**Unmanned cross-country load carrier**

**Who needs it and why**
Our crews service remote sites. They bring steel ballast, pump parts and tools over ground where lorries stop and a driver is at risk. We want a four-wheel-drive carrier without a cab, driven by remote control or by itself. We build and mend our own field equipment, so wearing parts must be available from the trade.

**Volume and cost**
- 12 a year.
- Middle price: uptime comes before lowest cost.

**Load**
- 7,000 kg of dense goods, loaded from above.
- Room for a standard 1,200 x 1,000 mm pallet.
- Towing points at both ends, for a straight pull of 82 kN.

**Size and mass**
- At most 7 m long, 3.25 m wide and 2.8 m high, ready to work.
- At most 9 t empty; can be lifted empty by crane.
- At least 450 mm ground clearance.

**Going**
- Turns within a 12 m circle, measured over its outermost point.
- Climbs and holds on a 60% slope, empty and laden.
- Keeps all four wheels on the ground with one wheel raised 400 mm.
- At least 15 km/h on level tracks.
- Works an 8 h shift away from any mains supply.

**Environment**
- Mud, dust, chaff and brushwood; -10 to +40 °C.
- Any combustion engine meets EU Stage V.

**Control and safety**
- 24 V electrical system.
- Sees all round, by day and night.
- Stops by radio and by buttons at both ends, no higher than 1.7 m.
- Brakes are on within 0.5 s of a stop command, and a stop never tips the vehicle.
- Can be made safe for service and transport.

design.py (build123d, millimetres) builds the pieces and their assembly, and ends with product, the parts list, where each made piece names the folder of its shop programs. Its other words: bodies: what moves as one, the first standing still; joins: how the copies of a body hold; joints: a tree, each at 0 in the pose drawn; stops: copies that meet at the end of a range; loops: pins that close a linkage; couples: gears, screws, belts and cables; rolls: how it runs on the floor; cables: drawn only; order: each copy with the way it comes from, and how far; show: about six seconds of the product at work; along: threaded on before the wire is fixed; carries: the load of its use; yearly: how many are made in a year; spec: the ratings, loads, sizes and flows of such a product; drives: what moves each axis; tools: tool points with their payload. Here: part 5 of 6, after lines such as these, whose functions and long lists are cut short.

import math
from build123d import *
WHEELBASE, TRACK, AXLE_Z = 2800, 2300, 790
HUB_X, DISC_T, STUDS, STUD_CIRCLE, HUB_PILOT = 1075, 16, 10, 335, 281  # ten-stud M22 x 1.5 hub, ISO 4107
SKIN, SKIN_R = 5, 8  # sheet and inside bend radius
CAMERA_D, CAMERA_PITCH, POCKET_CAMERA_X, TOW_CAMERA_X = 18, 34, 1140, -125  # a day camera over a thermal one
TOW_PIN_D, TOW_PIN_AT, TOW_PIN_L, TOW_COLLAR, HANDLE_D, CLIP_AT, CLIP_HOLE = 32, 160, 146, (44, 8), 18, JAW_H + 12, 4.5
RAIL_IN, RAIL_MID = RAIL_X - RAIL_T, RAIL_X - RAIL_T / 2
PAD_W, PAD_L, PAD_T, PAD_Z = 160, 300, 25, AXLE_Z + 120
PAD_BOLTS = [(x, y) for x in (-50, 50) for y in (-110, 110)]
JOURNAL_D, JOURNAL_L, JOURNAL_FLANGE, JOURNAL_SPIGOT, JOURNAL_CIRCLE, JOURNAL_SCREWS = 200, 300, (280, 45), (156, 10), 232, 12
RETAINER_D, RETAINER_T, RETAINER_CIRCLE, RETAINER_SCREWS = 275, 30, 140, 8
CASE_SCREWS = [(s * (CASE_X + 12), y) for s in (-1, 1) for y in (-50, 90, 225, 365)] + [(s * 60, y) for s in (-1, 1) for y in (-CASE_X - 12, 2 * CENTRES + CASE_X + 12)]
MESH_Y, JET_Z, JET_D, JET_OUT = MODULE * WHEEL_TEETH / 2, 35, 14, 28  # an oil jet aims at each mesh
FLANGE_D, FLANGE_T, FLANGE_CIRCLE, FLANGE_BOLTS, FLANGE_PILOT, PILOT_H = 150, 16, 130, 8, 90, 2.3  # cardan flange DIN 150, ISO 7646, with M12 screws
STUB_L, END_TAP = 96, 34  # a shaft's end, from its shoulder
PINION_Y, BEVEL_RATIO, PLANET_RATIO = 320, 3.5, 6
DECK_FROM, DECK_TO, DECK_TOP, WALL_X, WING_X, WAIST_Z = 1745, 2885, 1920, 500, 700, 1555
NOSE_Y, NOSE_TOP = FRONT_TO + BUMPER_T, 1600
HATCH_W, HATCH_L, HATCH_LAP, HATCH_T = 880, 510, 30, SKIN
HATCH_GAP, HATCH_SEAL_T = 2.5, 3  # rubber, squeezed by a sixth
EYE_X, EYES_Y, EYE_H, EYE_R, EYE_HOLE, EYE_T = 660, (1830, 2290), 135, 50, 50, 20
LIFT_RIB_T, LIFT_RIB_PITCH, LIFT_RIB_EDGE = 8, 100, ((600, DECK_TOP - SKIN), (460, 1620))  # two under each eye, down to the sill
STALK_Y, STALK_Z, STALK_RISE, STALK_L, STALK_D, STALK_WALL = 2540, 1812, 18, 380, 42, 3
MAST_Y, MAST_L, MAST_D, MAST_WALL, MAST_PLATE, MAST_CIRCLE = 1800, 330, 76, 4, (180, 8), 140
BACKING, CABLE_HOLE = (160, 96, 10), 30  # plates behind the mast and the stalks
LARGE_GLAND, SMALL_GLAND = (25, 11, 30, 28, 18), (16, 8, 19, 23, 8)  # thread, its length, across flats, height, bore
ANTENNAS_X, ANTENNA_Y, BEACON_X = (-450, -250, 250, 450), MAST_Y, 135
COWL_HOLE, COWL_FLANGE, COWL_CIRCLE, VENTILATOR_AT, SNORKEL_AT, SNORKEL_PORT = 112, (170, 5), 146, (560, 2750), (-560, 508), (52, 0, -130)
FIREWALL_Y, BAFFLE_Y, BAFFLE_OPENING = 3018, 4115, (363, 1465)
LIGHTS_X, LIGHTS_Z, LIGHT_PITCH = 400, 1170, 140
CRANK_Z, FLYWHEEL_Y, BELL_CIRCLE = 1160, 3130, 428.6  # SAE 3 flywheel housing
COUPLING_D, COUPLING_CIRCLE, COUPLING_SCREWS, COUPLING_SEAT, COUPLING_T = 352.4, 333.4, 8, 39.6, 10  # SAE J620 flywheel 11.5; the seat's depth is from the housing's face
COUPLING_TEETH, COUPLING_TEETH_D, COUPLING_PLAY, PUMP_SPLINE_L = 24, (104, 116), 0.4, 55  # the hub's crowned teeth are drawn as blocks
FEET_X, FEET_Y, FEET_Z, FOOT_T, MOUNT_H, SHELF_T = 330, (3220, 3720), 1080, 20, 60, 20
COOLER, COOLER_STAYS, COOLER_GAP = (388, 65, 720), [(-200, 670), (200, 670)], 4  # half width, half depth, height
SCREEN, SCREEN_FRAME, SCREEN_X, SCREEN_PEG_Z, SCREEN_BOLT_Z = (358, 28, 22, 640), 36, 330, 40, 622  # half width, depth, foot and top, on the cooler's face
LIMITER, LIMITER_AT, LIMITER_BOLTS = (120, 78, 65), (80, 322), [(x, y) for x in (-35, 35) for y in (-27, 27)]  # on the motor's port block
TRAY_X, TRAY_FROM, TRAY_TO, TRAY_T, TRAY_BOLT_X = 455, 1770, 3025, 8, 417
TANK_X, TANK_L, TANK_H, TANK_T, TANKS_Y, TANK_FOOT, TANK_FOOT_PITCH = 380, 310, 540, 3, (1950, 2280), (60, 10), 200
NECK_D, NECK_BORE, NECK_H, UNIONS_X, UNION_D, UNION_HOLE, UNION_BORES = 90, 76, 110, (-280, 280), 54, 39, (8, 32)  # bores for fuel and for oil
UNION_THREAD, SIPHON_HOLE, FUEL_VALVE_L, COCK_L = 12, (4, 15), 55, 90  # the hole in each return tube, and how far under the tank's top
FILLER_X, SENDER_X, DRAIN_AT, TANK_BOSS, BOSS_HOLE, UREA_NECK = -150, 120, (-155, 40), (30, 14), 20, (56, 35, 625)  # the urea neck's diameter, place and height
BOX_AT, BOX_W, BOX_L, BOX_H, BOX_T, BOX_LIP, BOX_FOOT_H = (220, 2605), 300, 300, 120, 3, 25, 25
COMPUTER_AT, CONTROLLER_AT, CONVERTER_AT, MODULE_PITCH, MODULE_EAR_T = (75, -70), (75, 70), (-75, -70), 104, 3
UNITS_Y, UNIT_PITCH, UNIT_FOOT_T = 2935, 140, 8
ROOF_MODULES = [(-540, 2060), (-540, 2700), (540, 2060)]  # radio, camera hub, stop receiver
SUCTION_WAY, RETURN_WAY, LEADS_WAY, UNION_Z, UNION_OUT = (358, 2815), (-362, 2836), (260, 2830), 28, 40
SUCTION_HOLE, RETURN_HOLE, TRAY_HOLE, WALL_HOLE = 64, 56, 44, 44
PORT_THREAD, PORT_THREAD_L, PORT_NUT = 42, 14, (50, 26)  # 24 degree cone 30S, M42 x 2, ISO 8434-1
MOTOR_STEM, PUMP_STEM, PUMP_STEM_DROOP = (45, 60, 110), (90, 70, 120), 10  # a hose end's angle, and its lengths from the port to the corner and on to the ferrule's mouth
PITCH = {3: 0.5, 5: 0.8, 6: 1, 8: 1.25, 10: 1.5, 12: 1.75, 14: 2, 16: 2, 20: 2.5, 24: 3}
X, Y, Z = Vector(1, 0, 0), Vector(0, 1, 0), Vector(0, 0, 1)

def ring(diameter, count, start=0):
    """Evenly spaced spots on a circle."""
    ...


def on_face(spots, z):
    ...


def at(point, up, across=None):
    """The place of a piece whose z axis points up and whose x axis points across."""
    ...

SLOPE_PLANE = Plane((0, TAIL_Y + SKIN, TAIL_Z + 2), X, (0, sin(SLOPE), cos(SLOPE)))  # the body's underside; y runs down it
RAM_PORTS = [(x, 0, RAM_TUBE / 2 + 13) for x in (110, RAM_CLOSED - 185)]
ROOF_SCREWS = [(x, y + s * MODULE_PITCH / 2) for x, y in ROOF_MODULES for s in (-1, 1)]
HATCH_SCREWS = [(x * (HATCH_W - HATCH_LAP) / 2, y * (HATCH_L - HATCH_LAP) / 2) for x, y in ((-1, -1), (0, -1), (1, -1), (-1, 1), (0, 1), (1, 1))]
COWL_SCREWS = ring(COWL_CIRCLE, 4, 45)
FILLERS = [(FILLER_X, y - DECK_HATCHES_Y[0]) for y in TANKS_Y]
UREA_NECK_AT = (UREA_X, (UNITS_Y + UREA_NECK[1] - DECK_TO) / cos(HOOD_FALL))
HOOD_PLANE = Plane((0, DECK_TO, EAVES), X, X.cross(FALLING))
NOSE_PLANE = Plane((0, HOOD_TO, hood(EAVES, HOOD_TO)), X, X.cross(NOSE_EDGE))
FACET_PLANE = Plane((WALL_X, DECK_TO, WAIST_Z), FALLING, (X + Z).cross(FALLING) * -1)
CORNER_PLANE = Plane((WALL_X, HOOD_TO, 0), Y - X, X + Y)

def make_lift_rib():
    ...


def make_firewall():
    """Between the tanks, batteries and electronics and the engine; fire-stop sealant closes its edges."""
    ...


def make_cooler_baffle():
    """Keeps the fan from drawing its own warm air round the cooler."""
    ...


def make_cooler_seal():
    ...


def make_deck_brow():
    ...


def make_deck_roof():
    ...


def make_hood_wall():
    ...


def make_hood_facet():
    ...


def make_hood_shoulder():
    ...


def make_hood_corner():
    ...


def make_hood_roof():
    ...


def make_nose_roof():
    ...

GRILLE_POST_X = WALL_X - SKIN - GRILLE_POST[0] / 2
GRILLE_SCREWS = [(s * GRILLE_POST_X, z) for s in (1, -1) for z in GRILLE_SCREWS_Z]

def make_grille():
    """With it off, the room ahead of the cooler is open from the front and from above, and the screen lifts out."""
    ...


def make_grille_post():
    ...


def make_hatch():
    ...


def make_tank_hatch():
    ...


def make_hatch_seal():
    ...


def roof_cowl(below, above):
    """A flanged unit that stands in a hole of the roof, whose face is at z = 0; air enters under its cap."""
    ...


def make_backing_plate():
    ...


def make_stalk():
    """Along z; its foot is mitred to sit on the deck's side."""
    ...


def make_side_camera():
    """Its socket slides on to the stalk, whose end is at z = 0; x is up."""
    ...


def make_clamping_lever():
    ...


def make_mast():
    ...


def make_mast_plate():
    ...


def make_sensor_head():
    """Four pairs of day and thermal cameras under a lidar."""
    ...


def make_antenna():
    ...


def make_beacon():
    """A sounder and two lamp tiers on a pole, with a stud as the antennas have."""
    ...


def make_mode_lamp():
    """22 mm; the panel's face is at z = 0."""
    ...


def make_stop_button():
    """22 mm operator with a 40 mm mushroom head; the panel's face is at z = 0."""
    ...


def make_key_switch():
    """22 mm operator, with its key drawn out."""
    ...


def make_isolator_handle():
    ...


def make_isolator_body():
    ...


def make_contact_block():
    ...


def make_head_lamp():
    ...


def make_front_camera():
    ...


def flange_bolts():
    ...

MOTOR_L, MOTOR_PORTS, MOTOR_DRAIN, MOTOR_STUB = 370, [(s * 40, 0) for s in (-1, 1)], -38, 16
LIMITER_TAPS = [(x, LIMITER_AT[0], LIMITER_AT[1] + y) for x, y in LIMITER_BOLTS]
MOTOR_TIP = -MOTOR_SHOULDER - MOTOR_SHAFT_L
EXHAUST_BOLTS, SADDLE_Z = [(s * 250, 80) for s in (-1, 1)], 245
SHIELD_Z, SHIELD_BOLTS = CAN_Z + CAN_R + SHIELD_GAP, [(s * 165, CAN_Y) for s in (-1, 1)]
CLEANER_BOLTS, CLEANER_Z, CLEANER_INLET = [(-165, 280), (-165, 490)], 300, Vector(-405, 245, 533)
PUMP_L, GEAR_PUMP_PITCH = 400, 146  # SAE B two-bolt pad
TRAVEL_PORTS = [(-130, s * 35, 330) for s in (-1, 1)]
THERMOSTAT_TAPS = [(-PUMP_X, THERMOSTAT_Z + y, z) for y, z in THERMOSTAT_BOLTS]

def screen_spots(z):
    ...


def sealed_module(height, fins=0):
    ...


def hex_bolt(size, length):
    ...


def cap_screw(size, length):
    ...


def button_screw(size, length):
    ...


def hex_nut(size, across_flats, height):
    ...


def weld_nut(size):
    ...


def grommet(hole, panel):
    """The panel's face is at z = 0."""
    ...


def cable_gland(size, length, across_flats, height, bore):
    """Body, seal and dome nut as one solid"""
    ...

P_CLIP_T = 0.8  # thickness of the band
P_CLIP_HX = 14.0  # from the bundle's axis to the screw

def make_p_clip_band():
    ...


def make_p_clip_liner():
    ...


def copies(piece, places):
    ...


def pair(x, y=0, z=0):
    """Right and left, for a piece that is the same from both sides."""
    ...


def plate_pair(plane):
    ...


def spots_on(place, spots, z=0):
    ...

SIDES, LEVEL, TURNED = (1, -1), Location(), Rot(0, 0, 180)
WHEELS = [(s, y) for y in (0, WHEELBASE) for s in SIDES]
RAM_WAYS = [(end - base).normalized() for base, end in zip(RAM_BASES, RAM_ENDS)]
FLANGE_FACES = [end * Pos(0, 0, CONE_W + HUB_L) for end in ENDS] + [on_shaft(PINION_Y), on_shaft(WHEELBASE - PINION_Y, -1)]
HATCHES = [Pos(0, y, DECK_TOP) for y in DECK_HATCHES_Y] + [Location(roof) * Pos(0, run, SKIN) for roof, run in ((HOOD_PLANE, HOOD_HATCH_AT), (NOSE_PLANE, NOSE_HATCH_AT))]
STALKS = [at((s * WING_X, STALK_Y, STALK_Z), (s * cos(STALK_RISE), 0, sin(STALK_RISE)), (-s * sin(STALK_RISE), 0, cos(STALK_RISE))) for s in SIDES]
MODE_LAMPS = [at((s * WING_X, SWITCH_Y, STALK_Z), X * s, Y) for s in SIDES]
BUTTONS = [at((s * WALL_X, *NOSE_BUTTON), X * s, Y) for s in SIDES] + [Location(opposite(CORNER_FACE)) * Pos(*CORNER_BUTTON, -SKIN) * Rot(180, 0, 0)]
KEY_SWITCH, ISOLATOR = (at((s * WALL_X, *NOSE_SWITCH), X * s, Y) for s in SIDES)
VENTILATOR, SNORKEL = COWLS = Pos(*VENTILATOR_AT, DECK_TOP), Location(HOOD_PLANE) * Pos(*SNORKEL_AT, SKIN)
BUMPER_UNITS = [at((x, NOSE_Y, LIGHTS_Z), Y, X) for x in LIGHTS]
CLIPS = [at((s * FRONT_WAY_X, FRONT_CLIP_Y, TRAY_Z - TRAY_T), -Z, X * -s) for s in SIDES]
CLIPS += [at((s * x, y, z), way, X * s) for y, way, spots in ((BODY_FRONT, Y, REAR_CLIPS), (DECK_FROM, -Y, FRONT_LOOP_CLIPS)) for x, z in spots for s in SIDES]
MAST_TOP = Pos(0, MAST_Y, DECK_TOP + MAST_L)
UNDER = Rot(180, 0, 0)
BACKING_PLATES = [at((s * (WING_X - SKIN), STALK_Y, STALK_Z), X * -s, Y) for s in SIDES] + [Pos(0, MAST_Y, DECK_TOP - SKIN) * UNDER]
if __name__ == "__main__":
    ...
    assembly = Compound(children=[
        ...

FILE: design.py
        *copies(make_lift_rib(), [Pos(0, y + s * LIFT_RIB_PITCH / 2, 0) * turn for turn in (LEVEL, TURNED) for y in EYES_Y for s in SIDES]),  # Lift rib
        Pos(0, FIREWALL_Y, 0) * make_firewall(),  # Firewall-1
        Pos(0, BAFFLE_Y, 0) * make_cooler_baffle(),  # Cooler baffle-1
        Pos(0, BAFFLE_Y, 0) * make_cooler_seal(),  # Cooler seal-1
        Pos(0, DECK_TO, 0) * make_deck_brow(),  # Deck brow-1
        Pos(0, 0, DECK_TOP) * make_deck_roof(),  # Deck roof-1
        *copies(make_hood_wall(), pair(WALL_X - SKIN / 2)),  # Hood wall
        *copies(make_hood_facet(), plate_pair(FACET_PLANE)),  # Hood facet
        *copies(make_hood_shoulder(), pair(WING_X - SKIN / 2)),  # Hood shoulder
        *copies(make_hood_corner(), plate_pair(CORNER_PLANE)),  # Hood corner
        Location(HOOD_PLANE) * make_hood_roof(),  # Hood roof-1
        Location(NOSE_PLANE) * make_nose_roof(),  # Nose roof-1
        make_grille(),  # Grille-1
        *copies(make_grille_post(), pair(GRILLE_POST_X, NOSE_Y - SKIN)),  # Grille post
        *copies(button_screw(10, 16), [at((x, NOSE_Y, z), Y) for x, z in GRILLE_SCREWS]),  # Grille screw
        HATCHES[0] * Pos(0, 0, HATCH_GAP) * make_tank_hatch(),  # Tank hatch-1
        *copies(make_hatch(), [hatch * Pos(0, 0, HATCH_GAP) for hatch in HATCHES[1:]]),  # Hatch
        *copies(make_hatch_seal(), [hatch * Pos(0, 0, HATCH_GAP) for hatch in HATCHES]),  # Hatch seal
        *copies(grommet(NECK_D + 8, HATCH_T), spots_on(HATCHES[0], FILLERS, HATCH_GAP + HATCH_T)),  # Filler grommet
        Location(HOOD_PLANE) * Pos(*UREA_NECK_AT, SKIN) * grommet(UREA_NECK[0] + 8, SKIN),  # Urea grommet-1
        VENTILATOR * roof_cowl(45, 70),  # Ventilator-1
        SNORKEL * roof_cowl(50 - SNORKEL_PORT[2], 150),  # Pre-cleaner-1
        *copies(cap_screw(5, 10), [p for cowl in COWLS for p in spots_on(cowl, COWL_SCREWS, COWL_FLANGE[1])]),  # Cowl screw
        *copies(weld_nut(10), [p * UNDER for hatch in HATCHES for p in spots_on(hatch, HATCH_SCREWS, -SKIN)]),  # Hatch nut
        *copies(button_screw(10, 25), [p for hatch in HATCHES for p in spots_on(hatch, HATCH_SCREWS, HATCH_GAP + HATCH_T)]),  # Hatch screw
        *copies(make_backing_plate(), BACKING_PLATES),  # Backing plate
        *copies(cable_gland(*SMALL_GLAND), [plate * Pos(0, 0, BACKING[2]) for plate in BACKING_PLATES]),  # Sensor gland
        *copies(make_stalk(), STALKS),  # Stalk
        *copies(make_side_camera(), [stalk * Pos(0, 0, STALK_L) for stalk in STALKS]),  # Side camera
        *copies(make_clamping_lever(), [stalk * at((-STALK_D / 2 - 25, 0, STALK_L - 28), -X, Z) for stalk in STALKS]),  # Clamping lever
        Pos(0, MAST_Y, DECK_TOP) * make_mast(),  # Mast-1
        MAST_TOP * make_mast_plate(),  # Mast plate-1
        MAST_TOP * Pos(0, 0, MAST_PLATE[1]) * make_sensor_head(),  # Sensor head-1
        *copies(hex_bolt(8, 20), [p * UNDER for p in spots_on(MAST_TOP, ring(MAST_CIRCLE, 4, 45))]
                + [unit * Pos(s * LIGHT_PITCH / 2, 0, UNIT_FOOT_T) for unit in BUMPER_UNITS for s in SIDES]),  # Sensor bolt
        Pos(*ROOF_MODULES[0], DECK_TOP - SKIN) * UNDER * sealed_module(45),  # Radio-1
        Pos(*ROOF_MODULES[1], DECK_TOP - SKIN) * UNDER * sealed_module(45),  # Camera hub-1
        Pos(*ROOF_MODULES[2], DECK_TOP - SKIN) * UNDER * sealed_module(45),  # Stop receiver-1
        *copies(cap_screw(5, 8), [p * UNDER for p in spots_on(LEVEL, ROOF_SCREWS, DECK_TOP - SKIN - MODULE_EAR_T)]),  # Roof screw
        *copies(make_p_clip_band(), CLIPS),  # Clip band
        *copies(make_p_clip_liner(), CLIPS),  # Clip liner
        *copies(cap_screw(5, 8), [clip * Pos(P_CLIP_HX, 0, 2 * P_CLIP_T + 0.2) for clip in CLIPS]),  # Clip screw
        *copies(make_antenna(), [Pos(x, ANTENNA_Y, DECK_TOP) for x in ANTENNAS_X]),  # Antenna
        *copies(hex_nut(16, 24, 14.8), [Pos(x, ANTENNA_Y, DECK_TOP - SKIN) * UNDER for x in (*ANTENNAS_X, BEACON_X)]),  # Antenna nut
        Pos(BEACON_X, ANTENNA_Y, DECK_TOP) * make_beacon(),  # Beacon-1
        *copies(make_mode_lamp(), MODE_LAMPS),  # Mode lamp
        *copies(hex_nut(22, 27, 6), [lamp * Pos(0, 0, -SKIN) * UNDER for lamp in MODE_LAMPS]),  # Lamp nut
        *copies(make_stop_button(), BUTTONS),  # Stop button
        *copies(make_contact_block(), [button * Pos(0, 0, -SKIN) for button in BUTTONS]),  # Stop contacts
        KEY_SWITCH * make_key_switch(),  # Key switch-1
        KEY_SWITCH * Pos(0, 0, -SKIN) * make_contact_block(),  # Key contacts-1
        ISOLATOR * make_isolator_handle(),  # Isolator handle-1
        ISOLATOR * Pos(0, 0, -SKIN) * make_isolator_body(),  # Isolator body-1
        *copies(make_head_lamp(), BUMPER_UNITS[::2]),  # Head lamp
        BUMPER_UNITS[1] * make_front_camera(),  # Front camera-1
    ])


# Names, materials and order


def some(name, first, last=None):
    """Copies 1 to first, or first to last."""
    return [f"{name}-{k}" for k in (range(1, first + 1) if last is None else range(first, last + 1))]


def joined(how, piece, *others):
    return [[piece, other, how] for other in others]


def put(names, way, travel):
    return {"put": [names] if isinstance(names, str) else names, "from": list(way), "travel": travel}


def led(names, *path):
    return {"put": [names] if isinstance(names, str) else names, "path": [list(move) for move in path]}


def group(name, first, *steps):
    return {"group": name, "steps": [{"put": [first] if isinstance(first, str) else first}, *steps]}


def members(*steps):
    """The copies that these steps put."""
    return [name for step in steps for name in (members(*step["steps"]) if "group" in step else step["put"]) if name[0] != "@"]


def thread(size, start, way, length, male=False, pitch=None):
    return {"male": male, "d": size, "pitch": pitch or PITCH[size], "from": list(start), "to": list(Vector(start) + Vector(way) * length)}


def made(material, finish, *names):
    return {name: {"folder": name.lower().replace(" ", "_"), "material": material, "finish": finish} for name in names}


def bought(name, material, finish, grams, *threads):
    return {"bought": name, "material": material, "finish": finish, "grams": grams, **({"threads": list(threads)} if threads else {})}


def standard(**sizes):
    return {name.replace("_", " "): {"bought": size, "finish": "zinc steel"} for name, size in sizes.items()}


OLIVE, DARK, BLACK = "#5d5c4b paint", "#33352f paint", "black plastic"
AXLE = "rigid drive axle with bevel and planetary reducer 21:1, locking differential and spring-applied wet disc brakes of 40 kN m, 14 t static"
WHEEL = "forestry wheel: tyre 23.1-26 LS-2, steel-belted, 24 ply, load index 173 A8 (6500 kg), on rim DW20 x 26, ten holes on 335"
CYLINDER = "hydraulic cylinder 90/50 x 400, eye ends for 40 mm pins, 180 bar"
CARDAN = "cardan shaft with sliding spline, 360 between crosses, 25 degrees a joint, flanges DIN 150, 5000 N m"
MOTOR = "variable hydraulic piston motor 160 cm3, 420 bar, 1015 N m, 4900 rpm, ISO 3019-2 flange 180, keyed shaft 45"
DIESEL = "diesel engine 3.6 l, four cylinders, Stage V, 100 kW, 550 N m, SAE 3 housing, 11.5 flywheel, with fan, 24 V starter and 100 A alternator"
PISTON_PUMP = "closed-circuit hydraulic piston pump 125 cm3, 420 bar, for outside boost at 25 bar, 24 V control, with SAE 3 bell"
MASTER_SWITCH = "battery isolator 24 V 250 A, 22 mm panel mount, lockable"
CLIP = "P-clip 14 mm, band 12 wide, rubber-lined steel, M5"
TAPER, BALL = "taper roller bearing 30211, 55 x 100 x 22.75", "spherical plain bearing GEM 60 ES-2RS, 60 x 90 x 54"

# Screws from M10 up are class 10.9, those of the cardan flanges 12.9. All go in with thread-locking compound, which also seals the holes that run through into the transfer box.
# The case's joint, the motor's pad and the end washers are bedded in flange sealant; the through shaft's bearings are packed with grease.
pieces = {
    **made("structural steel S355", OLIVE, "Rear rail", "Rear cap", "Axle pad", "Roll wall", "Tow wall", "Belly plate", "Belly cheek", "Tow beam", "Tow plate", "Belly guard", "Roll housing", "Roll stop",
           "Yoke plate", "Yoke web", "Fork plate", "Tongue", "Steering stop", "Front rail", "Front cap", "Hinge bulkhead", "Cross plate", "Cylinder lug", "Engine shelf", "Cooler shelf", "Sump guard", "Bumper",
           "Bumper rib", "Load floor", "Cross tube", "Rear sill", "Front sill", "Lifting eye", "Notch flange", "Axle wall", "Lock lug", "Lift rib", "Yoke front", "Fork spacer", "Tail floor"),
    **made("structural steel S355", "#b3201c paint", "Lock bar"),
    **made("mild steel S235", OLIVE, "Tail plate", "Corner plate", "Front wall", "Side plate", "Slope plate", "Right liner", "Left liner", "Bay wall", "Side deck", "Body rib", "Lamp pocket", "Pocket lid", "Plate carrier",
           "Deck side", "Deck wall", "Deck brow", "Deck roof", "Hood wall", "Hood facet", "Hood shoulder", "Hood corner", "Hood roof", "Nose roof", "Grille", "Hatch", "Stalk", "Mast", "Mast plate", "Backing plate", "Sensor bracket",
           "Tank hatch", "Locker cover", "Firewall", "Cooler baffle", "Frame baffle", "Left corner plate", "Bay bulkhead", "Tail lid", "Grille post"),
    **made("mild steel S235", DARK, "Tray", "Tank trough", "Tank wall", "Tank top", "Tank foot", "Battery tray", "Battery clamp"),
    **made("structural steel S355", "#6e6e66 paint", "Jaw flange", "Jaw neck"),
    **made("mild steel S235", "#6e6e66 paint", "Tow jaw"),
    **made("structural steel S355", "zinc steel", "Pin handle", "End washer"),
    **made("alloy steel 42CrMo4", "zinc steel", "Tow pin", "Lock pin"),
    **made("alloy steel 42CrMo4", "bright steel", "Hinge pin", "Cylinder pin", "Output shaft", "Through shaft", "Drive flange", "Slip flange"),
    **made("case-hardening steel 16MnCr5", "ground steel", "Layshaft", "Gear wheel", "Motor pinion"),
    **made("steel C45", "blackened steel", "Roll retainer", "Seal cover", "Blind cover"),
    **made("cast iron", DARK, "Rear case", "Front case"),
    **made("alloy steel 42CrMo4", "blackened steel", "Journal"),
    **made("phosphor bronze", "bronze", "Roll bush"),
    **made("aluminium 5052-H32", "aluminium", "Electronics box", "Box lid", "Heat shield"),
    **made("FR4", "green plastic", "Stop board"),
    **made("structural steel S355", OLIVE, "Bulkhead rib", "Wall upright", "Pallet stop", "Lashing eye"),
    **standard(Guard_bolt="ISO4017 M12x20", Jaw_bolt="ISO4017 M16x40", Journal_screw="ISO4762 M20x85", Retainer_screw="ISO4762 M16x55", Hinge_pin_bolt="ISO4017 M12x35", Cylinder_pin_bolt="ISO4017 M10x30",
               Bracket_bolt="ISO4017 M10x25", Sensor_screw="ISO4762 M5x16", Case_screw="ISO4762 M10x35", Case_dowel="ISO2338 10x30", Case_bolt="ISO4017 M16x60", Motor_screw="ISO4762 M16x50",
               Cover_screw="ISO4762 M10x30", End_bolt="ISO4017 M16x40", Flange_bolt="ISO4762 M12x30", Axle_bolt="ISO4017 M24x80", Engine_bolt="ISO4017 M16x40", Bell_screw="ISO4762 M10x30",
               Gear_pump_bolt="ISO4017 M12x35", Exhaust_bolt="ISO4017 M12x30", Cleaner_bolt="ISO4017 M10x25", Cooler_bolt="ISO4017 M10x25", Tank_bolt="ISO4017 M12x30", Tray_bolt="ISO4017 M12x20",
               Unit_bolt="ISO4017 M8x16", Foot_bolt="ISO4017 M8x12", Clinch_nut="CLINCH M5", Box_screw="ISO4762 M5x10", Standoff="STANDOFF M3x12", Board_screw="ISO4762 M3x6", Lamp_screw="ISO4762 M6x25",
               Carrier_bolt="ISO4017 M12x25", Body_bolt="ISO4017 M14x35", Hatch_screw="ISO7380 M10x25", Sensor_bolt="ISO4017 M8x20", Antenna_nut="ISO4032 M16", Roof_screw="ISO4762 M5x8", Clip_screw="ISO4762 M5x8", Clamp_bolt="ISO4017 M8x16",
               Shield_bolt="ISO4017 M8x12", Bush_dowel="ISO2338 8x20", Lid_standoff="STANDOFF M5x6", Oil_cooler_bolt="ISO4017 M8x20", Locker_screw="ISO7380 M6x10", Facet_screw="ISO7380 M6x10",
               Hub_screw="ISO4762 M5x8", Cowl_screw="ISO4762 M5x10", Beam_screw="ISO4762 M6x12", Limit_valve_screw="ISO4762 M10x80", Coupling_screw="ISO4762 M10x25", Bypass_screw="ISO4762 M10x90",
               Screen_bolt="ISO4017 M8x40", Grille_screw="ISO7380 M10x16"),
    "Cover ring": {"bought": "ORING 95x3", "material": "rubber NBR", "finish": "black rubber"},
    "Dirt ring": {"bought": "ORING 250x12", "material": "rubber NBR", "finish": "black rubber"},
    "Hatch nut": bought("hexagon weld nut DIN 929 M10", "mild steel", OLIVE, 10, thread(10, (0, 0, -1.2), Z, 9.2)),
    "Carrier nut": bought("hexagon weld nut DIN 929 M12", "mild steel", OLIVE, 14, thread(12, (0, 0, -1.2), Z, 11.2)),
    "Hinge shim": bought("shim ring 60 x 75 x 1, steel, DIN 988", "steel strip, cold rolled", "steel", 12.5),
    "Bearing shim": bought("bearing shim 90 x 100 x 1, steel", "steel strip, cold rolled", "steel", 11.5),
    **{name: {**bought(f"rubber grommet for a {hole} mm hole, {hole} x {hole - 8}, {panel} mm panel", "rubber", "black rubber", grams), "flexible": True}
       for name, hole, panel, grams in (("Suction grommet", SUCTION_HOLE, TRAY_T, 16), ("Return grommet", RETURN_HOLE, TRAY_T, 14), ("Tray grommet", TRAY_HOLE, TRAY_T, 11), ("Wall grommet", WALL_HOLE, SKIN, 9),
                                        ("Filler grommet", NECK_D + 8, HATCH_T, 21), ("Urea grommet", UREA_NECK[0] + 8, SKIN, 13))},
    "Battery pad": bought("self-adhesive foam tape 60 x 6, firm EPDM, cut to 60", "foam", "black rubber", 5),
    "Lid gasket": bought("self-adhesive foam tape 18 x 4.5, closed-cell EPDM, laid as a frame", "foam", "black rubber", 15),
    "Hatch seal": bought("self-adhesive strip 30 x 3, soft EPDM, laid as a frame and punched", "rubber EPDM", "black rubber", 270),
    "Lock bar washer": bought("shim washer 41 x 70 x 3", "steel strip, cold rolled", "zinc steel", 60),
    "Cooler seal": bought("self-adhesive foam strip 25 x 14, closed-cell EPDM", "foam", "black rubber", 55),
    "Nipple cap": bought("dust cap for a grease nipple DIN 71412", "rubber NBR", "red rubber", 1.4),
    "Tyre": bought(WHEEL, "rubber NR", "#232325 rubber", 220000),
    "Rim": bought(WHEEL, "steel", "#c3c5c6 paint", 105000),
    "Wheel nut": bought("flanged wheel nut M22 x 1.5, DIN 74361", "steel", "zinc steel", 150, thread(22, (0, 0, 0), Z, 27, pitch=1.5)),
    "Axle centre": bought(AXLE, "ductile iron", DARK, 85000),
    "Axle arm": bought(AXLE, "ductile iron", DARK, 165000, *[thread(24, (RAIL_MID + x, y, PAD_Z - AXLE_Z), -Z, 50) for x, y in PAD_BOLTS]),
    "Axle pinion": bought(AXLE, "steel", "blackened steel", 12000, *[thread(12, p, -Z, FLANGE_T) for p in on_face(flange_bolts(), PINION_Y)]),
    "Differential": bought(AXLE, "steel", "bright steel", 75000),
    "Wheel shaft": bought(AXLE, "steel", DARK, 95000, *[thread(22, (HUB_X, y, z), X, 55, True, 1.5) for y, z in ring(STUD_CIRCLE, STUDS, -90)]),
    "Wheel bearing": bought(AXLE, "bearing steel 100Cr6", "ground steel", 3050),
    "Cylinder barrel": bought(CYLINDER, "steel", DARK, 21000, *[thread(18, port, -Z, 15, pitch=1.5) for port in RAM_PORTS]),
    "Port elbow": bought("adjustable hydraulic elbow M18 x 1.5, long, 315 bar", "steel", "zinc steel", 190, thread(18, (0, 0, 0), -Z, 12, True, 1.5)),
    "Cylinder rod": bought(CYLINDER, "steel, hard chromed", "chrome", 13000),
    "Hinge bearing ring": bought(BALL, "bearing steel 100Cr6", "blackened steel", 430),
    "Hinge bearing ball": bought(BALL, "bearing steel 100Cr6", "blackened steel", 680),
    "Flange yoke": bought(CARDAN, "steel", DARK, 3600),
    "Cardan cross": bought(CARDAN, "steel", "bright steel", 1000),
    "Cardan sleeve": bought(CARDAN, "steel", DARK, 6000),
    "Cardan stub": bought(CARDAN, "steel", DARK, 5200),
    "Front cardan": bought("cardan shaft 445 long with sliding spline, flanges DIN 150, 5000 N m", "steel", DARK, 15000),
    "Rear cardan": bought("short cardan shaft 300 long, fixed length, flanges DIN 150, 5000 N m", "steel", DARK, 11000),
    "Bearing cup": bought(TAPER, "bearing steel 100Cr6", "ground steel", 231),
    "Bearing cone": bought(TAPER, "bearing steel 100Cr6", "ground steel", 469),
    "Shaft seal": bought("rotary shaft seal 75 x 100 x 10, type AS, NBR", "rubber NBR", "black rubber", 75),
    "Wheel key": bought("parallel key DIN6885 A 20 x 12 x 50, steel C45", "steel C45", "bright steel", 86),
    "Motor key": bought("parallel key DIN6885 A 14 x 9 x 70, steel C45", "steel C45", "bright steel", 66),
    "Oil plug": bought("screw plug DIN910 M18x1.5, steel, hexagon head 17", "steel", "zinc steel", 50, thread(18, (0, 0, 0), -Z, 12, True, 1.5)),
    "Breather": bought("gearbox breather M18 x 1.5 with oil baffle", "steel", "zinc steel", 70, thread(18, (0, 0, 0), -Z, 12, True, 1.5)),
    "Suction union": bought("straight hose union M18 x 1.5 with strainer", "steel", "zinc steel", 65, thread(18, (0, 0, 0), -Z, 12, True, 1.5)),
    "Oil jet": bought("oil spray nozzle M14 x 1.5 taper, 2 mm, with hose stub", "steel", "zinc steel", 35, thread(JET_D, (0, 0, 0), -Z, 12, True, 1.5)),
    "Oil cooler": bought("gear oil cooling unit 2 kW: pump 8 l/min, filter, core and fan, 24 V 150 W", "aluminium", "aluminium", 7000),
    "Speed sensor": bought("Hall gear-tooth speed sensor M18 x 1.5, 24 V 15 mA", "stainless steel 304", "stainless steel", 160, thread(18, (0, 0, 0), -Z, 30, True, 1.5)),
    "Grease nipple": bought("grease nipple M10x1, DIN 71412 A, straight", "zinc steel", "zinc steel", 6.1, thread(10, (0, 0, -5.5), Z, 5.5, True, 1)),
    "R-clip": {**bought("R-clip 4 mm, for 16 to 20 mm pin, DIN11024, zinc-plated", "spring steel", "zinc steel", 18), "flexible": True},
    "Clip band": bought(CLIP, "zinc steel", "zinc steel", 6),
    "Clip liner": {**bought(CLIP, "rubber", "black rubber", 1.6), "flexible": True},

    "Drive motor": bought(MOTOR, "cast iron", DARK, 48000, *[thread(10, spot, -Y, 20) for spot in LIMITER_TAPS],
                          *[thread(PORT_THREAD, end, -Z, PORT_THREAD_L, True, 2) for end in on_face(MOTOR_PORTS, MOTOR_L + MOTOR_STUB)]),
    **{name: bought(f"swaged hose end DN25, {stem[0]} degrees, 420 bar, swivel nut M42 x 2", "steel", "zinc steel", 1250, thread(PORT_THREAD, (0, 0, 0), -Z, PORT_THREAD_L, pitch=2))
       for name, stem in (("Motor hose end", MOTOR_STEM), ("Pump hose end", PUMP_STEM))},
    "Limit valve": bought("flanged proportional cross-line relief valve, 300 l/min, 40 bar without current, rising to 420 bar, 24 V 0.6 A", "steel", "zinc steel", 4800,
                          thread(14, (LIMITER[0] / 2, 0, LIMITER[2] / 2), -X, 15, pitch=1.5)),
    "Pressure sensor": bought("two-channel pressure transducer 0 to 600 bar, PL d, M14 x 1.5, 24 V 40 mA", "stainless steel 304", "stainless steel", 110, thread(14, (0, 0, 0), -Z, 12, True, 1.5)),
    "Motor shaft": bought(MOTOR, "steel", "bright steel", 16000, thread(16, (0, 0, MOTOR_TIP), Z, END_TAP)),
    "Engine": bought(DIESEL, "cast iron", "#3d4f63 paint", 290000, *[thread(10, (x, 0, z), Y, 22) for x, z in ring(BELL_CIRCLE, 12, 15)],
                     *[thread(12, p, -Z, 24) for p in on_face(EXHAUST_BOLTS, SADDLE_Z)], *[thread(10, p, -Z, 20) for p in on_face(CLEANER_BOLTS, CLEANER_Z)]),
    "Crankshaft": bought(DIESEL, "steel", "blackened steel", 80000, *[thread(10, p, Z, 20) for p in on_face(ring(COUPLING_CIRCLE, COUPLING_SCREWS), COUPLING_SEAT)]),
    "Coupling flange": bought("polyamide flywheel flange of a curved-tooth pump coupling, SAE J620 11.5, 1200 N m, with steel sleeves in its bolt holes", "PA6-GF30", BLACK, 1500),
    "Coupling hub": bought("splined steel hub of a curved-tooth pump coupling, 1200 N m", "steel", "blackened steel", 2300),
    "Engine mount": bought("engine mount 100 x 60, rubber between steel plates, two tapped holes M16", "steel", "black rubber", 1100, thread(16, (0, 0, 0), Z, 22), thread(16, (0, 0, MOUNT_H), -Z, 22)),
    "Drive pump": bought(PISTON_PUMP, "cast iron", DARK, 78000, *[thread(12, (s * GEAR_PUMP_PITCH / 2, 0, PUMP_L), -Z, 24) for s in SIDES], *[thread(10, spot, X, 24) for spot in THERMOSTAT_TAPS],
                         *[thread(PORT_THREAD, port, X, PORT_THREAD_L, True, 2) for port in TRAVEL_PORTS]),
    "Pump shaft": bought(PISTON_PUMP, "steel", "bright steel", 18000, thread(16, (0, 0, -PUMP_SPLINE_L), Z, END_TAP)),
    "Bypass valve": bought("flanged four-way thermostatic oil cooler bypass valve, 150 l/min, open to the tank under 50 C, with 1.5 bar relief", "aluminium", "aluminium", 2600),
    "Gear pump": bought("hydraulic gear pump 32 cm3, 210 bar, SAE B flange", "aluminium", "aluminium", 7000),
    "Exhaust unit": bought("exhaust silencer with particulate filter and SCR catalyst, 100 kW, lagged tail pipe", "stainless steel 304", "stainless steel", 45000, *[thread(8, p, -Z, 14) for p in on_face(SHIELD_BOLTS, SHIELD_Z)]),
    "Air cleaner": bought("top-loading engine air cleaner, 8 m3/min", "PP", BLACK, 4500),
    "Pre-cleaner": bought("cyclone pre-cleaner with rain cap and roof flange, 8 m3/min", "PP", BLACK, 1400),
    "Ventilator": bought("roof ventilator with rain cap and dust filter, 150 m3/h, 24 V 20 W", "PP", BLACK, 800),
    "Cooler": bought("cooler pack for water, charge air and oil, 780 x 720, with fan shroud", "aluminium", "aluminium", 58000, *[thread(8, (x, COOLER[1], z), -Y, 13) for x, z in COOLER_STAYS],
                     *[thread(8, spot, -Y, 16) for spot in screen_spots(SCREEN_BOLT_Z)]),
    "Cooler screen": bought("lift-out chaff screen for the cooler pack, 2 mm mesh in an aluminium frame", "aluminium", "black anodised aluminium", 1400),
    "Tank filler": bought("weld-on filler neck 90 with vented bayonet cap", "mild steel", DARK, 1700),
    "Tank boss": bought("weld socket M18 x 1.5, 30 x 14", "mild steel", DARK, 50, thread(18, (0, 0, 0), Z, TANK_BOSS[1], pitch=1.5)),
    "Level sender": bought("tank level and temperature sender 520 long, M18 x 1.5, CAN, 24 V 20 mA", "stainless steel 304", "stainless steel", 350, thread(18, (0, 0, 0), -Z, 12, True, 1.5)),
    "Fuel union": bought("weld-on tank elbow M18 x 1.5 with dip tube", "mild steel", DARK, 550, thread(18, (0, UNION_OUT, UNION_Z), -Y, UNION_THREAD + 2, True, 1.5)),
    "Oil union": bought("weld-on tank elbow M42 x 2 with dip tube", "mild steel", DARK, 1600, thread(42, (0, UNION_OUT, UNION_Z), -Y, UNION_THREAD + 2, True, 2)),
    "Fuel return": bought("weld-on tank return elbow M18 x 1.5 with dip tube and anti-siphon hole", "mild steel", DARK, 550),
    "Oil return": bought("weld-on tank return elbow M42 x 2 with dip tube and anti-siphon hole", "mild steel", DARK, 1600),
    "Fuel valve": bought("diesel shut-off solenoid valve, normally closed, 8 bore, swivel nut M18 x 1.5, 24 V 10 W", "brass", "brass", 480, thread(18, (0, 0, 0), -Z, UNION_THREAD, pitch=1.5)),
    "Suction cock": bought("full-bore suction ball cock DN32, lever locked open, swivel nut M42 x 2", "brass", "zinc steel", 1100, thread(42, (0, 0, 0), -Z, UNION_THREAD, pitch=2)),
    "Battery": bought("sealed lead starter battery 12 V 100 Ah, EN 50342 L5", "PP", BLACK, 24000),
    "Power box": bought("power distribution box 24 V 250 A: battery contactor, fuses, CAN relays and terminals", "PA6", BLACK, 2200),
    "Valve block": bought("hydraulic valve block 24 V 75 W: proportional steering, load-holding, two-stage brake and lock valves, with brake closing orifices, filter and accumulator", "aluminium", "aluminium", 16000),
    "Urea tank": bought("urea tank 7 l with dosing pump 24 V 30 W", "HDPE", "#d9dde0 plastic", 4000),
    "Extinguisher": bought("automatic fire extinguisher 3 kg with detector tube and pressure switch", "steel", "#b3201c paint", 6500),
    "Rubber foot": bought("rubber buffer mount 30 x 25 M8, stud and tapped hole", "steel", "black rubber", 45, thread(8, (0, 0, 0), -Z, 10, True), thread(8, (0, 0, BOX_FOOT_H), -Z, 11)),
    "Autonomy computer": bought("fanless autonomy computer with inertial sensor, 24 V 30 W", "aluminium", "black anodised aluminium", 900),
    "Vehicle controller": bought("mobile hydraulics controller, 24 V, eight valve outputs of 3 A, CAN", "aluminium", "aluminium", 550),
    "Converter": bought("isolated converter 24 V to 24 V, 150 W, sealed", "aluminium", "aluminium", 450),
    "Heat exchanger": bought("air-to-air enclosure heat exchanger 8 W/K, IP65, with gasket, inner and outer fan 24 V 10 W", "aluminium", "aluminium", 2400),
    "Radio": bought("two-band data and video radio with satellite receiver, 24 V 15 W", "aluminium", DARK, 500),
    "Stop receiver": bought("two-channel safety radio stop receiver, PL d, two contacts, 24 V 3 W", "aluminium", DARK, 500),
    "Rear hub": bought("sealed junction box with eight-port network switch and camera supply, 24 V 3 W", "aluminium", DARK, 480),
    "Rear camera": bought("wide-angle barrel camera M18 x 1, sealed, 24 V 2 W", "aluminium", BLACK, 45, thread(CAMERA_D, (0, 0, 0), -Z, 45, True, 1)),
    "Thermal camera": bought("wide-angle thermal barrel camera M18 x 1, sealed, 24 V 1 W", "aluminium", BLACK, 45, thread(CAMERA_D, (0, 0, 0), -Z, 45, True, 1)),
    "Camera nut": bought("lock nut M18 x 1", "brass", "zinc steel", 8, thread(CAMERA_D, (0, 0, 0), Z, 4, pitch=1)),
    "Camera hub": bought("eight-port sealed network switch with camera supply, 24 V 5 W", "aluminium", DARK, 480),
    "Cable gland": bought("cable gland M25 x 1.5", "PA6", BLACK, 22, thread(25, (0, 0, 0), -Z, 11, True, 1.5)),  # three have inserts for several cables
    "Sensor gland": bought("cable gland M16 x 1.5", "PA6", BLACK, 6.4, thread(16, (0, 0, 0), -Z, 8, True, 1.5)),
    "Gland nut": bought("lock nut M25 x 1.5 for cable glands", "PA6", BLACK, 4, thread(25, (0, 0, 0), Z, 5, pitch=1.5)),
    "Angle sensor": bought("two-channel absolute Hall angle sensor, 24 V 20 mA", "PBT-GF30", BLACK, 90, *[thread(5, (s * 27, 0, 0), -Z, 10) for s in SIDES]),
    "Sensor magnet": {"bought": "MAGNET 20x6"},
    "Tail lamp": bought("LED tail, stop, flasher and reversing lamp 90 x 90, reversing light 900 lm, 24 V 14 W", "PC", "#c4283c plastic", 180),
    "Head lamp": bought("LED work lamp 24 V 18 W", "aluminium", BLACK, 600),
    "Front camera": bought("day and thermal camera, sealed, 24 V 6 W", "aluminium", BLACK, 700),
    "Side camera": bought("fore and aft camera for a 42 mm tube, sealed, 24 V 5 W", "aluminium", "#22241f paint", 950, thread(10, (-40, 0, -28), X, 18.8)),
    "Clamping lever": bought("adjustable clamping lever M10 x 25, lever 63 mm, zinc", "zinc", "zinc steel", 110, thread(10, (0, 0, 0), -Z, 25, True)),
    "Sensor head": bought("all-round day and thermal camera head with lidar, sealed, 24 V 35 W", "aluminium", DARK, 4200, *[thread(8, p, Z, 14) for p in on_face(ring(MAST_CIRCLE, 4, 45), 0)]),
    "Antenna": bought("vehicle whip antenna with M16 stud", "brass", BLACK, 420, thread(16, (0, 0, 0), -Z, 25, True)),
    "Stop button": bought("emergency stop operator 22 mm, 40 mm head, twist release", "PA6", "red plastic", 28, thread(22, (0, 0, 0), -Z, 16, True, 1.5)),
    "Stop station": bought("emergency stop station in a die-cast box, IP67, 40 mm head, twist release, 2 NC, 24 V 6 A", "aluminium", "red plastic", 380),
    "Reversing alarm": bought("start and reversing alarm 107 dB, IP68, 24 V 6 W", "PA6", BLACK, 260),
    "Beacon": bought("LED beacon, amber and green, with 110 dB horn, on a pole with M16 stud, 24 V 20 W", "PC", "#e08a14 plastic", 900, thread(16, (0, 0, 0), -Z, 25, True)),
    "Mode lamp": bought("LED indicator 22 mm, amber and green, sealed, 24 V 1 W", "PC", "#e08a14 plastic", 25, thread(22, (0, 0, 0), -Z, 20, True, 1.5)),
    "Lamp nut": bought("lock nut M22 x 1.5", "PA6", BLACK, 2, thread(22, (0, 0, 0), Z, 6, pitch=1.5)),
    "Stop contacts": bought("contact block 2 NC, 24 V 6 A, with its fixing ring", "PA6", "grey plastic", 32, thread(22, (0, 0, 0), -Z, 12, pitch=1.5)),
    "Key switch": bought("key operator 22 mm, two positions, maintained", "zinc", "chrome", 60, thread(22, (0, 0, 0), -Z, 16, True, 1.5)),
    "Isolator handle": bought(MASTER_SWITCH, "PA6", "red plastic", 60, thread(22, (0, 0, 0), -Z, 20, True, 1.5)),
    "Isolator body": bought(MASTER_SWITCH, "PA6", BLACK, 380, thread(22, (0, 0, 0), -Z, 16, pitch=1.5)),
    "Key contacts": bought("contact block 1 NO, 24 V 6 A, with its fixing ring", "PA6", "grey plastic", 25, thread(22, (0, 0, 0), -Z, 12, pitch=1.5)),
}

SIDE_WAYS = [X * s for s in SIDES]
rear_frame = [
    {"put": ["Rear rail-1"]}, put([*some("Roll wall", 2), *some("Axle wall", 2), "Tow wall-1"], -X, 50), put("Rear rail-2", -X, 50), put("Roll housing-1", Y, 320), put(some("Roll stop", 2), Y, 300),
    put(some("Notch flange", 2), -Z, 450), put(some("Axle pad", 2), -Z, 450),
    put("Belly plate-1", -Z, 500), put(some("Carrier nut", 2), SLOPE_PLANE.z_dir, 20), put("Tow beam-1", -Y, 700), put("Tow plate-1", -Y, 50), put(some("Rear cap", 2), Z, 50), put(some("Belly cheek", 2), Z, 520),
    put("Grease nipple-1", Z, 20), put("Bush dowel-1", Y, 30), put("Bush dowel-2", -Y, 30), put("Roll bush-1", Y, 120), put("Roll bush-2", -Y, 120),
    put("Dirt ring-1", Y, 120), put("Dirt ring-2", -Y, 120)]


def bearing(k, way):
    return put([f"Bearing cup-{k}", f"Bearing cone-{k}"], way, 130)


def sealed_cover(name, k, way):
    seals = [put(f"Cover ring-{k}", -way, 15)] + [put(f"Shaft seal-{k}", way, 20)] * (name != "Blind cover-1")
    return [put(f"Bearing shim-{k}", way, 120), group(f"cover {k}", name, *seals), put(f"@cover {k}", way, 120)]


FLANGES = [*some("Drive flange", 3), "Slip flange-1"]


def flange(k, way):
    return [put(FLANGES[k - 1], way, 110), put(f"End washer-{k}", way, 30), put(f"End bolt-{k}", way, 60)]


def flange_set(k):
    return some("Flange bolt", FLANGE_BOLTS * (k - 1) + 1, FLANGE_BOLTS * k)


def flange_screws(k, *onward, boxed=False):
    """The bolts of a cardan flange come in from either side; boxed: by the yoke's window."""
    face = Plane(FLANGE_FACES[k - 1])
    ways_out = lambda way: (way * 130, *onward) if onward else (way * 50, face.z_dir * 150, way * 600) if boxed else (way * 600 + face.z_dir * 300,)
    return [led([name for name, spot in zip(flange_set(k), flange_bolts()) if face.from_local_coords(spot).dot(way) > 0], face.z_dir * 31, *ways_out(way)) for way in SIDE_WAYS]


def cover(k, way):
    return [*sealed_cover(f"Seal cover-{k}", k, way), put(some("Cover screw", 4 * k - 3, 4 * k), way, 40), *flange(k, way)]


yoke = group(
    "yoke", "Yoke plate-1", put(["Fork plate-2", "Fork plate-3"], Y, 50), put(some("Yoke web", 2), Y, 420), put("Yoke front-1", Y, 270), put(some("Fork spacer", 2), -Z, 60), put(some("Fork spacer", 3, 4), Z, 60),
    put("Fork plate-1", Y, 420), put("Fork plate-4", Y, 420),
    put("Journal-1", -Y, 30), put(some("Journal screw", JOURNAL_SCREWS), Y, 80),
    group("through shaft", "Through shaft-1", bearing(3, Y), bearing(4, -Y)), put("@through shaft", -Y, 480), *cover(3, Y))
front_frame = [
    {"put": ["Hinge bulkhead-1"]}, put(some("Tongue", 2), -Y, 50), put([*some("Steering stop", 2), *some("Lock lug", 2)], -Y, 50), put(some("Front rail", 2), Y, 50), put("Bulkhead rib-1", -Z, 100), put("Cross plate-1", Z, 400),
    put(["Cylinder lug-2", "Cylinder lug-3"], Z, 230), put(["Cylinder lug-1", "Cylinder lug-4"], Z, 230), put([*some("Engine shelf", 2), "Cooler shelf-1"], Z, 500), put("Bumper-1", Y, 50), put("Bumper rib-1", Z, 400),
    put(some("Frame baffle", 2), Z, 460), put(some("Notch flange", 3, 4), -Z, 450), put(some("Axle pad", 3, 4), -Z, 450),
    put("Sump guard-1", -Z, 200), put(some("Front cap", 2), Z, 50), put(["Hinge bearing ring-1", "Hinge bearing ball-1"], -Z, 70), put(["Hinge bearing ring-2", "Hinge bearing ball-2"], Z, 70),
    put(some("Grease nipple", 2, 3), -Y, 20), put("Oil cooler-1", -X, 100), put(some("Oil cooler bolt", 4), -X, 150)]
transfer_box = group(
    "transfer box", "Rear case-1", put(some("Case dowel", 2), Y, 30),
    group("output", "Output shaft-1", put("Wheel key-1", -Z, 20), put("Gear wheel-1", -Y, 180), bearing(1, Y), bearing(2, -Y)), put("@output", Y, 200),
    group("layshaft", "Layshaft-1", put("Wheel key-2", -Z, 20), put("Gear wheel-2", Y, 100), bearing(5, Y), bearing(6, -Y)), put("@layshaft", Y, 270),
    put("Front case-1", Y, 200), put(some("Case screw", len(CASE_SCREWS)), Y, 45), put([*some("Oil plug", 2), "Speed sensor-1", "Breather-1", "Suction union-1"], Y, 120), put(some("Oil jet", 2), X, 60),
    *sealed_cover("Blind cover-1", 5, -Y), put(some("Cover screw", 13, 16), -Y, 40), *cover(1, Y), *cover(2, -Y),
    group("motor", ["Drive motor-1", "Motor shaft-1"], put("Motor key-1", -Z, 20), put("Motor pinion-1", -Y, 100), put("End washer-5", -Y, 20), put("End bolt-5", -Y, 50)), put("@motor", Y, 170),
    led(some("Motor screw", 2), Y * 60, X * 150), led(some("Motor screw", 3, 4), Y * 60, -X * 150))
centre_cardan = [*some("Flange yoke", 2), *some("Cardan cross", 2), "Cardan sleeve-1", "Cardan stub-1"]
power_pack = group(
    "power pack", ["Engine-1", "Crankshaft-1"], put("Coupling flange-1", -Y, 70), put(some("Coupling screw", COUPLING_SCREWS), -Y, 70),
    group("pump", ["Drive pump-1", "Pump shaft-1"], put("Coupling hub-1", Y, 70), put("End washer-6", Y, 20), put("End bolt-6", Y, 50)), put("@pump", -Y, 110),
    put(some("Bell screw", 12), -Y, 40), put("Gear pump-1", -Y, 50), put(some("Gear pump bolt", 2), -Y, 45), put("Bypass valve-1", -X, 50), put(some("Bypass screw", 4), -X, 100))


def axle(k):
    return [f"Axle centre-{k}", f"Axle pinion-{k}", f"Differential-{k}", *some("Axle arm", 2 * k - 1, 2 * k), *some("Wheel shaft", 2 * k - 1, 2 * k), *some("Wheel bearing", 4 * k - 3, 4 * k)]


def clips(first, last, way):
    return [put([*some("Clip band", first, last), *some("Clip liner", first, last)], way, 30), put(some("Clip screw", first, last), way, 20)]


def unions(k):
    return [f"{('Fuel', 'Oil')[k - 1]} {end}-1" for end in ("union", "return")]


def tank(k):
    return group(f"tank {k}", f"Tank trough-{k}", put(f"Tank wall-{2 * k - 1}", Y, 20), put(f"Tank wall-{2 * k}", -Y, 20), put(f"Tank top-{k}", Z, 20), put(some("Tank foot", 2 * k - 1, 2 * k), -Z, 20),
                 put([f"Tank filler-{k}", f"Tank boss-{k}", *unions(k)], Z, TANK_H), put(f"Tank boss-{k + 2}", -Z, 20), put(f"Oil plug-{k + 2}", -Z, 20), put(f"Level sender-{k}", Z, TANK_H),
                 put(("Fuel valve-1", "Suction cock-1")[k - 1], Y, 30))


electronics = group(
    "electronics", "Electronics box-1", put([*some("Clinch nut", 6), *some("Standoff", 4), *some("Lid standoff", 4)], -Z, 20), put(some("Cable gland", 4), Y, 20), put(some("Gland nut", 4), -Y, 15),
    put(["Autonomy computer-1", "Vehicle controller-1", "Converter-1", "Stop board-1"], Z, 130), put([*some("Box screw", 6), *some("Board screw", 4)], Z, 130))
tray = [
    group("tray", "Tray-1", *clips(1, 2, -Z), put(["Suction grommet-1", "Return grommet-1", "Tray grommet-1"], Z, 20)), put("@tray", Z, 600), put(some("Tray bolt", 4), Z, 30), tank(1), tank(2), put(["@tank 1", "@tank 2"], Z, 500), put(some("Tank bolt", 8), Z, 40),
    put("Battery tray-1", Z, 600), put("Battery-1", Z, 600), put("Battery-2", Z, 600), 
    group("clamp", "Battery clamp-1", put(some("Battery pad", 2), -Z, 220)), put("@clamp", Z, 600), put(some("Clamp bolt", 2), Z, 30), put(some("Rubber foot", 4), Z, 20),
    electronics, put("@electronics", Z, 600), put(some("Foot bolt", 4), Z, 130),
    group("lid", "Box lid-1", put([*some("Clinch nut", 7, 10), "Lid gasket-1"], -Z, 20), put("Heat exchanger-1", Z, 40), put(some("Box screw", 11, 14), Z, 80)), put("@lid", Z, 500), put(some("Box screw", 7, 10), Z, 20),
    put(["Power box-1", "Valve block-1", "Urea tank-1", "Extinguisher-1"], Z, 600), put(some("Unit bolt", 8), Z, 30)]
CORNER_PLATES = ["Corner plate-1", "Left corner plate-1"]
rear_body = group(
    "rear body", "Load floor-1", put(some("Cross tube", 2, 5), -Z, 50), put(some("Rear sill", 2), -Z, 50), put("Cross tube-1", Z, 120), put("Bay bulkhead-1", Z, 50), put("Tail floor-1", -Y, 50),
    put(some("Cross tube", 8, 9), -Y, 70), put([*some("Lifting eye", 5, 8), "Pallet stop-1", *some("Wall upright", 4), *some("Lashing eye", 4)], Z, 50), put("Bay wall-1", X, 50), put("Bay wall-2", -X, 50),
    put("Slope plate-1", -Z, 400), put("Tail plate-1", -Y, 400), put("Front wall-1", Y, 400), put(some("Cross tube", 6, 7), Z, 120),
    *[step for k, way in enumerate(SIDE_WAYS, 1) for step in (
        put(("Right liner-1", "Left liner-1")[k - 1], Z, 1250), put([f"Body rib-{k}", f"Body rib-{k + 2}"], Z, 350), put(CORNER_PLATES[k - 1], way - Y, 50), put(f"Pocket lid-{k}", Z, 350), put(f"Lamp pocket-{k}", Z, 350),
        put(f"Pocket lid-{k + 2}", Z, 200), put(f"Side plate-{k}", way, 50), put(f"Side deck-{k}", Z, 50))],
    put("Wall grommet-1", -X, 20), put("Wall grommet-2", X, 20), put(some("Tail lamp", 2), -Y, 250), put(some("Lamp screw", 4), -Y, 50), *clips(3, 8, Y), put([*some("Rear camera", 2), *some("Thermal camera", 2)], -Y, 250),
    put("Stop button-3", -X - Y, 30), led("Stop contacts-3", (X + Y) * 30, Z * 100, X * 550),
    *[step for k, way in enumerate(SIDE_WAYS, 1) for step in (
        led([f"Camera nut-{k}", f"Camera nut-{k + 3}"], Y * 180, -Z * 290, -way * 550), led(f"Rear hub-{k}", way * 20, Z * 220, -way * 150), led(some("Hub screw", 2 * k - 1, 2 * k), way * 20, Z * 220, -way * 150),
        put(f"Facet screw-{k}", way - Y, 20), put(some("Locker cover", 3 * k - 2, 3 * k), -way, 20), put(some("Locker screw", 12 * k - 11, 12 * k), -way, 20))])
front_shell = group(
    "front shell", "Deck wall-1",
    *[step for k, way in enumerate(SIDE_WAYS, 1) for step in (
        put(f"Deck side-{k}", way, 50), put(f"Front sill-{k}", -Z, 50), put(f"Hood wall-{k}", way, 100), put(f"Hood facet-{k}", way, 100), put(f"Hood shoulder-{k}", way, 50), put(f"Hood corner-{k}", way, 220))],
    put([*some("Lift rib", 8), "Firewall-1", "Cooler baffle-1"], Z, 650), put("Deck brow-1", Z, 120), put(some("Grille post", 2), Y, 50), put("Deck roof-1", Z, 50), put("Hood roof-1", Z, 150), put("Nose roof-1", Z, 300), put([*some("Lifting eye", 4), "Mast-1"], Z, 50), put("Mast plate-1", Z, 50),
    *[step for k, way in enumerate(SIDE_WAYS, 1) for step in (put(f"Stalk-{k}", way, 50), led(f"Backing plate-{k}", -way * 320, -Z * 600))], put("Backing plate-3", -Z, 650),
    *[led(f"Sensor gland-{k}", -way * 320, -Z * 600) for k, way in enumerate(SIDE_WAYS, 1)], put("Sensor gland-3", -Z, 650),
    *[put(some("Hatch nut", 6 * k + 1, 6 * k + 6), -Plane(hatch).z_dir, 20) for k, hatch in enumerate(HATCHES)],
    *[step for operator, contacts, way in zip([*some("Mode lamp", 2), *some("Stop button", 2), "Key switch-1", "Isolator handle-1"],
                                              [*some("Lamp nut", 2), *some("Stop contacts", 2), "Key contacts-1", "Isolator body-1"], SIDE_WAYS * 3)
      for step in (put(operator, way, 60), led(contacts, -way * 250, -Z * 600))],
    put([*some("Antenna", 4), "Beacon-1"], Z, 40), put(some("Antenna nut", 5), -Z, 30), led(["Radio-1", "Camera hub-1"], -Z * 20, X * 200, -Z * 650), led(some("Roof screw", 4), -Z * 60, X * 200, -Z * 600),
    led("Stop receiver-1", -Z * 20, -X * 200, -Z * 650), led(some("Roof screw", 5, 6), -Z * 60, -X * 200, -Z * 600), put(some("Wall grommet", 3, 10), -Y, 20), put("Cooler seal-1", -Y, 20), *clips(9, 12, -Y),
    put("Urea grommet-1", HOOD_PLANE.z_dir, 20), put("Ventilator-1", Z, 60), put(some("Cowl screw", 4), Z, 80), put("Pre-cleaner-1", HOOD_PLANE.z_dir, 200), put(some("Cowl screw", 5, 8), HOOD_PLANE.z_dir, 160))
HATCH_NAMES = ["Tank hatch-1", *some("Hatch", 3)]
front_fittings = [
    put(some("Body bolt", 11, 20), -Z, 45), put(some("Foot bolt", 5, 6), Y, 220),
    led("Cooler screen-1", Y * 65, Z * 850), put(some("Screen bolt", 2), Y, 220), put("Grille-1", Y + Z, 100), put(some("Grille screw", 4), Y, 30),
    *[step for k, (name, up) in enumerate(zip(HATCH_NAMES, (Plane(hatch).z_dir for hatch in HATCHES)), 1) for step in (
        group(f"hatch {k}", name, put(f"Hatch seal-{k}", -up, 20), *[put(some("Filler grommet", 2), Z, 20)] * (k == 1)), put(f"@hatch {k}", up, 70), put(some("Hatch screw", 6 * k - 5, 6 * k), up, 35))],
    put("Sensor head-1", Z, 50), put(some("Sensor bolt", 4), -Z, 30), put([*some("Head lamp", 2), "Front camera-1"], Y, 50), put(some("Sensor bolt", 5, 10), Y, 30),
    *[step for k, stalk in enumerate(map(Plane, STALKS), 1) for step in (put(f"Side camera-{k}", stalk.z_dir, 70), put(f"Clamping lever-{k}", -stalk.x_dir, 35))],
    put("Belly guard-2", -Z, 130), put(some("Guard bolt", 5, 6), X, 30), put(some("Guard bolt", 7, 8), -X, 30)]


def tow_gear(k, way):
    return [group(f"jaw {k}", f"Jaw flange-{k}", put(f"Jaw neck-{k}", way, 20), put(f"Tow jaw-{k}", way, 20)), put(f"@jaw {k}", way, 50), put(some("Jaw bolt", 4 * k - 3, 4 * k), way, 50),
            put(f"Grease nipple-{k + 7}", Z.cross(way), 20), put(f"Nipple cap-{k}", Z.cross(way), 20),
            group(f"tow pin {k}", f"Tow pin-{k}", put(f"Pin handle-{k}", Z, 20)), put(f"@tow pin {k}", Z, TOW_PIN_L + 5), put(f"R-clip-{k}", X, 70)]


engine_bay = [
    put(some("Engine mount", 4), Z, 300), put(some("Engine bolt", 4), -Z, 50), power_pack, put("@power pack", Z, 600), put(some("Engine bolt", 5, 6), Z, 700), put(some("Pump hose end", 2), -X, 30),
    led(some("Engine bolt", 7, 8), Z * 50, -X * 25, Z * 650), put("Exhaust unit-1", Z, 1000), put(some("Exhaust bolt", 2), Z, 40), put("Heat shield-1", Z, 300), put(some("Shield bolt", 2), Z, 20),
    put("Air cleaner-1", Z, 300), put(some("Cleaner bolt", 2), Z, 35), led("Cooler-1", Y * 60, Z * 900), put(some("Cooler bolt", 4), Z, 35), put(some("Rubber foot", 5, 6), Y, 20)]
angle_sensor = [group("angle sensor", "Sensor bracket-1", put("Angle sensor-1", -Z, 20), put(some("Sensor screw", 2), Z, 20)), put("@angle sensor", Z, 100), put(some("Bracket bolt", 2), -Y, 35)]
rear_fittings = [
    *tow_gear(1, -Y), put(["Rear camera-3", "Thermal camera-3"], -Y, 60), put(["Camera nut-3", "Camera nut-6"], Y, 40), put("Cable gland-5", -SLOPE_PLANE.z_dir, 20),
    put(["Stop station-1", "Reversing alarm-1"], -X, 100), put(some("Beam screw", 4), -X, 70),
    put("Belly guard-1", -Z, 130), put(some("Guard bolt", 2), X, 30), put(some("Guard bolt", 3, 4), -X, 30), rear_body, put("@rear body", Z, 400), put(some("Body bolt", 10), Z, 150),
    put("Tail lid-1", Z, 30), put(some("Locker screw", 25, 30), Z, 20), put("Plate carrier-1", -SLOPE_PLANE.z_dir, 30), put(some("Carrier bolt", 2), -SLOPE_PLANE.z_dir, 35)]
order = [
    *rear_frame, yoke, put("@yoke", Y, 420), *sealed_cover("Roll retainer-1", 4, -Y), led(some("Retainer screw", RETAINER_SCREWS), -Y * 130, Z * 500), *flange(4, -Y),
    put("Rear cardan-1", -Y, 20), *flange_screws(4, -Z * 400), led(axle(1), -Y * 5, -Z * 700), put(some("Axle bolt", 8), Z, 90), *flange_screws(5, Z * 500),
    {"group": "front", "steps": [
        *front_frame, transfer_box, led("@transfer box", Y * 92, Z * 700), put(some("Case bolt", 4), -Y, 70),
        put("Limit valve-1", Z, 150), put(some("Limit valve screw", 4), Z, 100), put("Pressure sensor-1", X, 30), put(some("Motor hose end", 2), Y, 170),
        *[put([f"Cylinder barrel-{k}", f"Cylinder rod-{k}"], way, 750) for k, way in enumerate(RAM_WAYS, 1)], put(["Port elbow-1", "Port elbow-3"], Z, 20), led(["Port elbow-2", "Port elbow-4"], Z * 20, Y * 300, Z * 150),
        put(some("Cylinder pin", 2), -Z, 130), put(some("Cylinder pin bolt", 2), -Z, 40), put(some("Grease nipple", 4, 5), -Z, 20),
        put(centre_cardan, -Y, 450), *flange_screws(2), put("Front cardan-1", Y, 20), *flange_screws(1, -Z * 400),
        led(axle(2), Y * 5, -Z * 700), put(some("Axle bolt", 9, 16), Z, 90), *flange_screws(6, -Z * 400)]},
    put("@front", Y, 420), led(some("Hinge shim", 4), -Y * 65, X * 500), led("Hinge pin-1", Z * 112, X * 600), led(some("Hinge pin bolt", 2), Z * 45, X * 600),
    put("Lock bar-1", -X, 150), put(some("Lock bar washer", 2), -X, 100), put(["Hinge pin-2", *some("Cylinder pin", 3, 4), *some("Lock pin", 2)], Z, 130), put([*some("Hinge pin bolt", 3, 4), *some("Cylinder pin bolt", 3, 6)], Z, 40),
    put([*some("Grease nipple", 6, 7), "Sensor magnet-1"], Z, 20), *flange_screws(3, boxed=True), *angle_sensor, *engine_bay, *tray, front_shell, put("@front shell", Z, 700), *front_fittings,
    *tow_gear(2, Y), *rear_fittings,
    *[step for k, (s, _) in enumerate(WHEELS, 1) for step in (put([f"Rim-{k}", f"Tyre-{k}"], X * s, 650), put(some("Wheel nut", STUDS * k - STUDS + 1, STUDS * k), X * s, 60))]]


def shaft_end(k):
    return [f"Bearing cone-{k}", FLANGES[k - 1], f"End washer-{k}", f"End bolt-{k}", *flange_set(k)]


WHEEL_NAMES = ["rear right wheel", "rear left wheel", "front right wheel", "front left wheel"]
moving = {
    "front shaft": ["Output shaft-1", "Gear wheel-1", "Wheel key-1", *shaft_end(1), *shaft_end(2), "Front cardan-1", "Axle pinion-2", *flange_set(6), "Flange yoke-2"],
    "rear shaft": ["Through shaft-1", *shaft_end(3), *shaft_end(4), "Rear cardan-1", "Axle pinion-1", *flange_set(5), "Flange yoke-1"],
    "layshaft": ["Layshaft-1", "Gear wheel-2", "Wheel key-2", *some("Bearing cone", 5, 6)],
    "motor shaft": ["Motor shaft-1", "Motor key-1", "Motor pinion-1", "End washer-5", "End bolt-5"],
    "rear cross": ["Cardan cross-1"], "sleeve": ["Cardan sleeve-1"], "stub": ["Cardan stub-1"], "front cross": ["Cardan cross-2"],
    "rear differential": ["Differential-1"], "front differential": ["Differential-2"],
    "crankshaft": ["Crankshaft-1", "Coupling flange-1", *some("Coupling screw", COUPLING_SCREWS), "Coupling hub-1", "End washer-6", "End bolt-6", "Pump shaft-1"],
    **{name: [f"Wheel shaft-{k}", f"Rim-{k}", f"Tyre-{k}", *some("Wheel nut", STUDS * k - STUDS + 1, STUDS * k)] for k, name in enumerate(WHEEL_NAMES, 1)},
    **{f"{end} tow pin": [f"{name}-{k}" for name in ("Tow pin", "Pin handle", "R-clip")] for k, end in enumerate(("rear", "front"), 1)},
    "right barrel": ["Cylinder barrel-1", *some("Port elbow", 2)], "right rod": ["Cylinder rod-1"], "left barrel": ["Cylinder barrel-2", *some("Port elbow", 3, 4)], "left rod": ["Cylinder rod-2"]}


def standing(*names):
    return [name for name in names if not any(name in body for body in moving.values())]


yoke_body = standing(*members(yoke), "Roll retainer-1", "Shaft seal-4", "Cover ring-4", "Bearing shim-4", *some("Retainer screw", RETAINER_SCREWS), *some("Hinge shim", 4), *some("Hinge pin", 2), *some("Hinge pin bolt", 4), *some("Hinge bearing ball", 2),
                     *some("Cylinder pin", 3, 4), *some("Cylinder pin bolt", 3, 6), *some("Grease nipple", 6, 7), "Sensor magnet-1", "Lock bar-1", *some("Lock bar washer", 2), *some("Lock pin", 2))
rear_half = standing(*members(*rear_frame, *rear_fittings), *axle(1), *some("Axle bolt", 8))
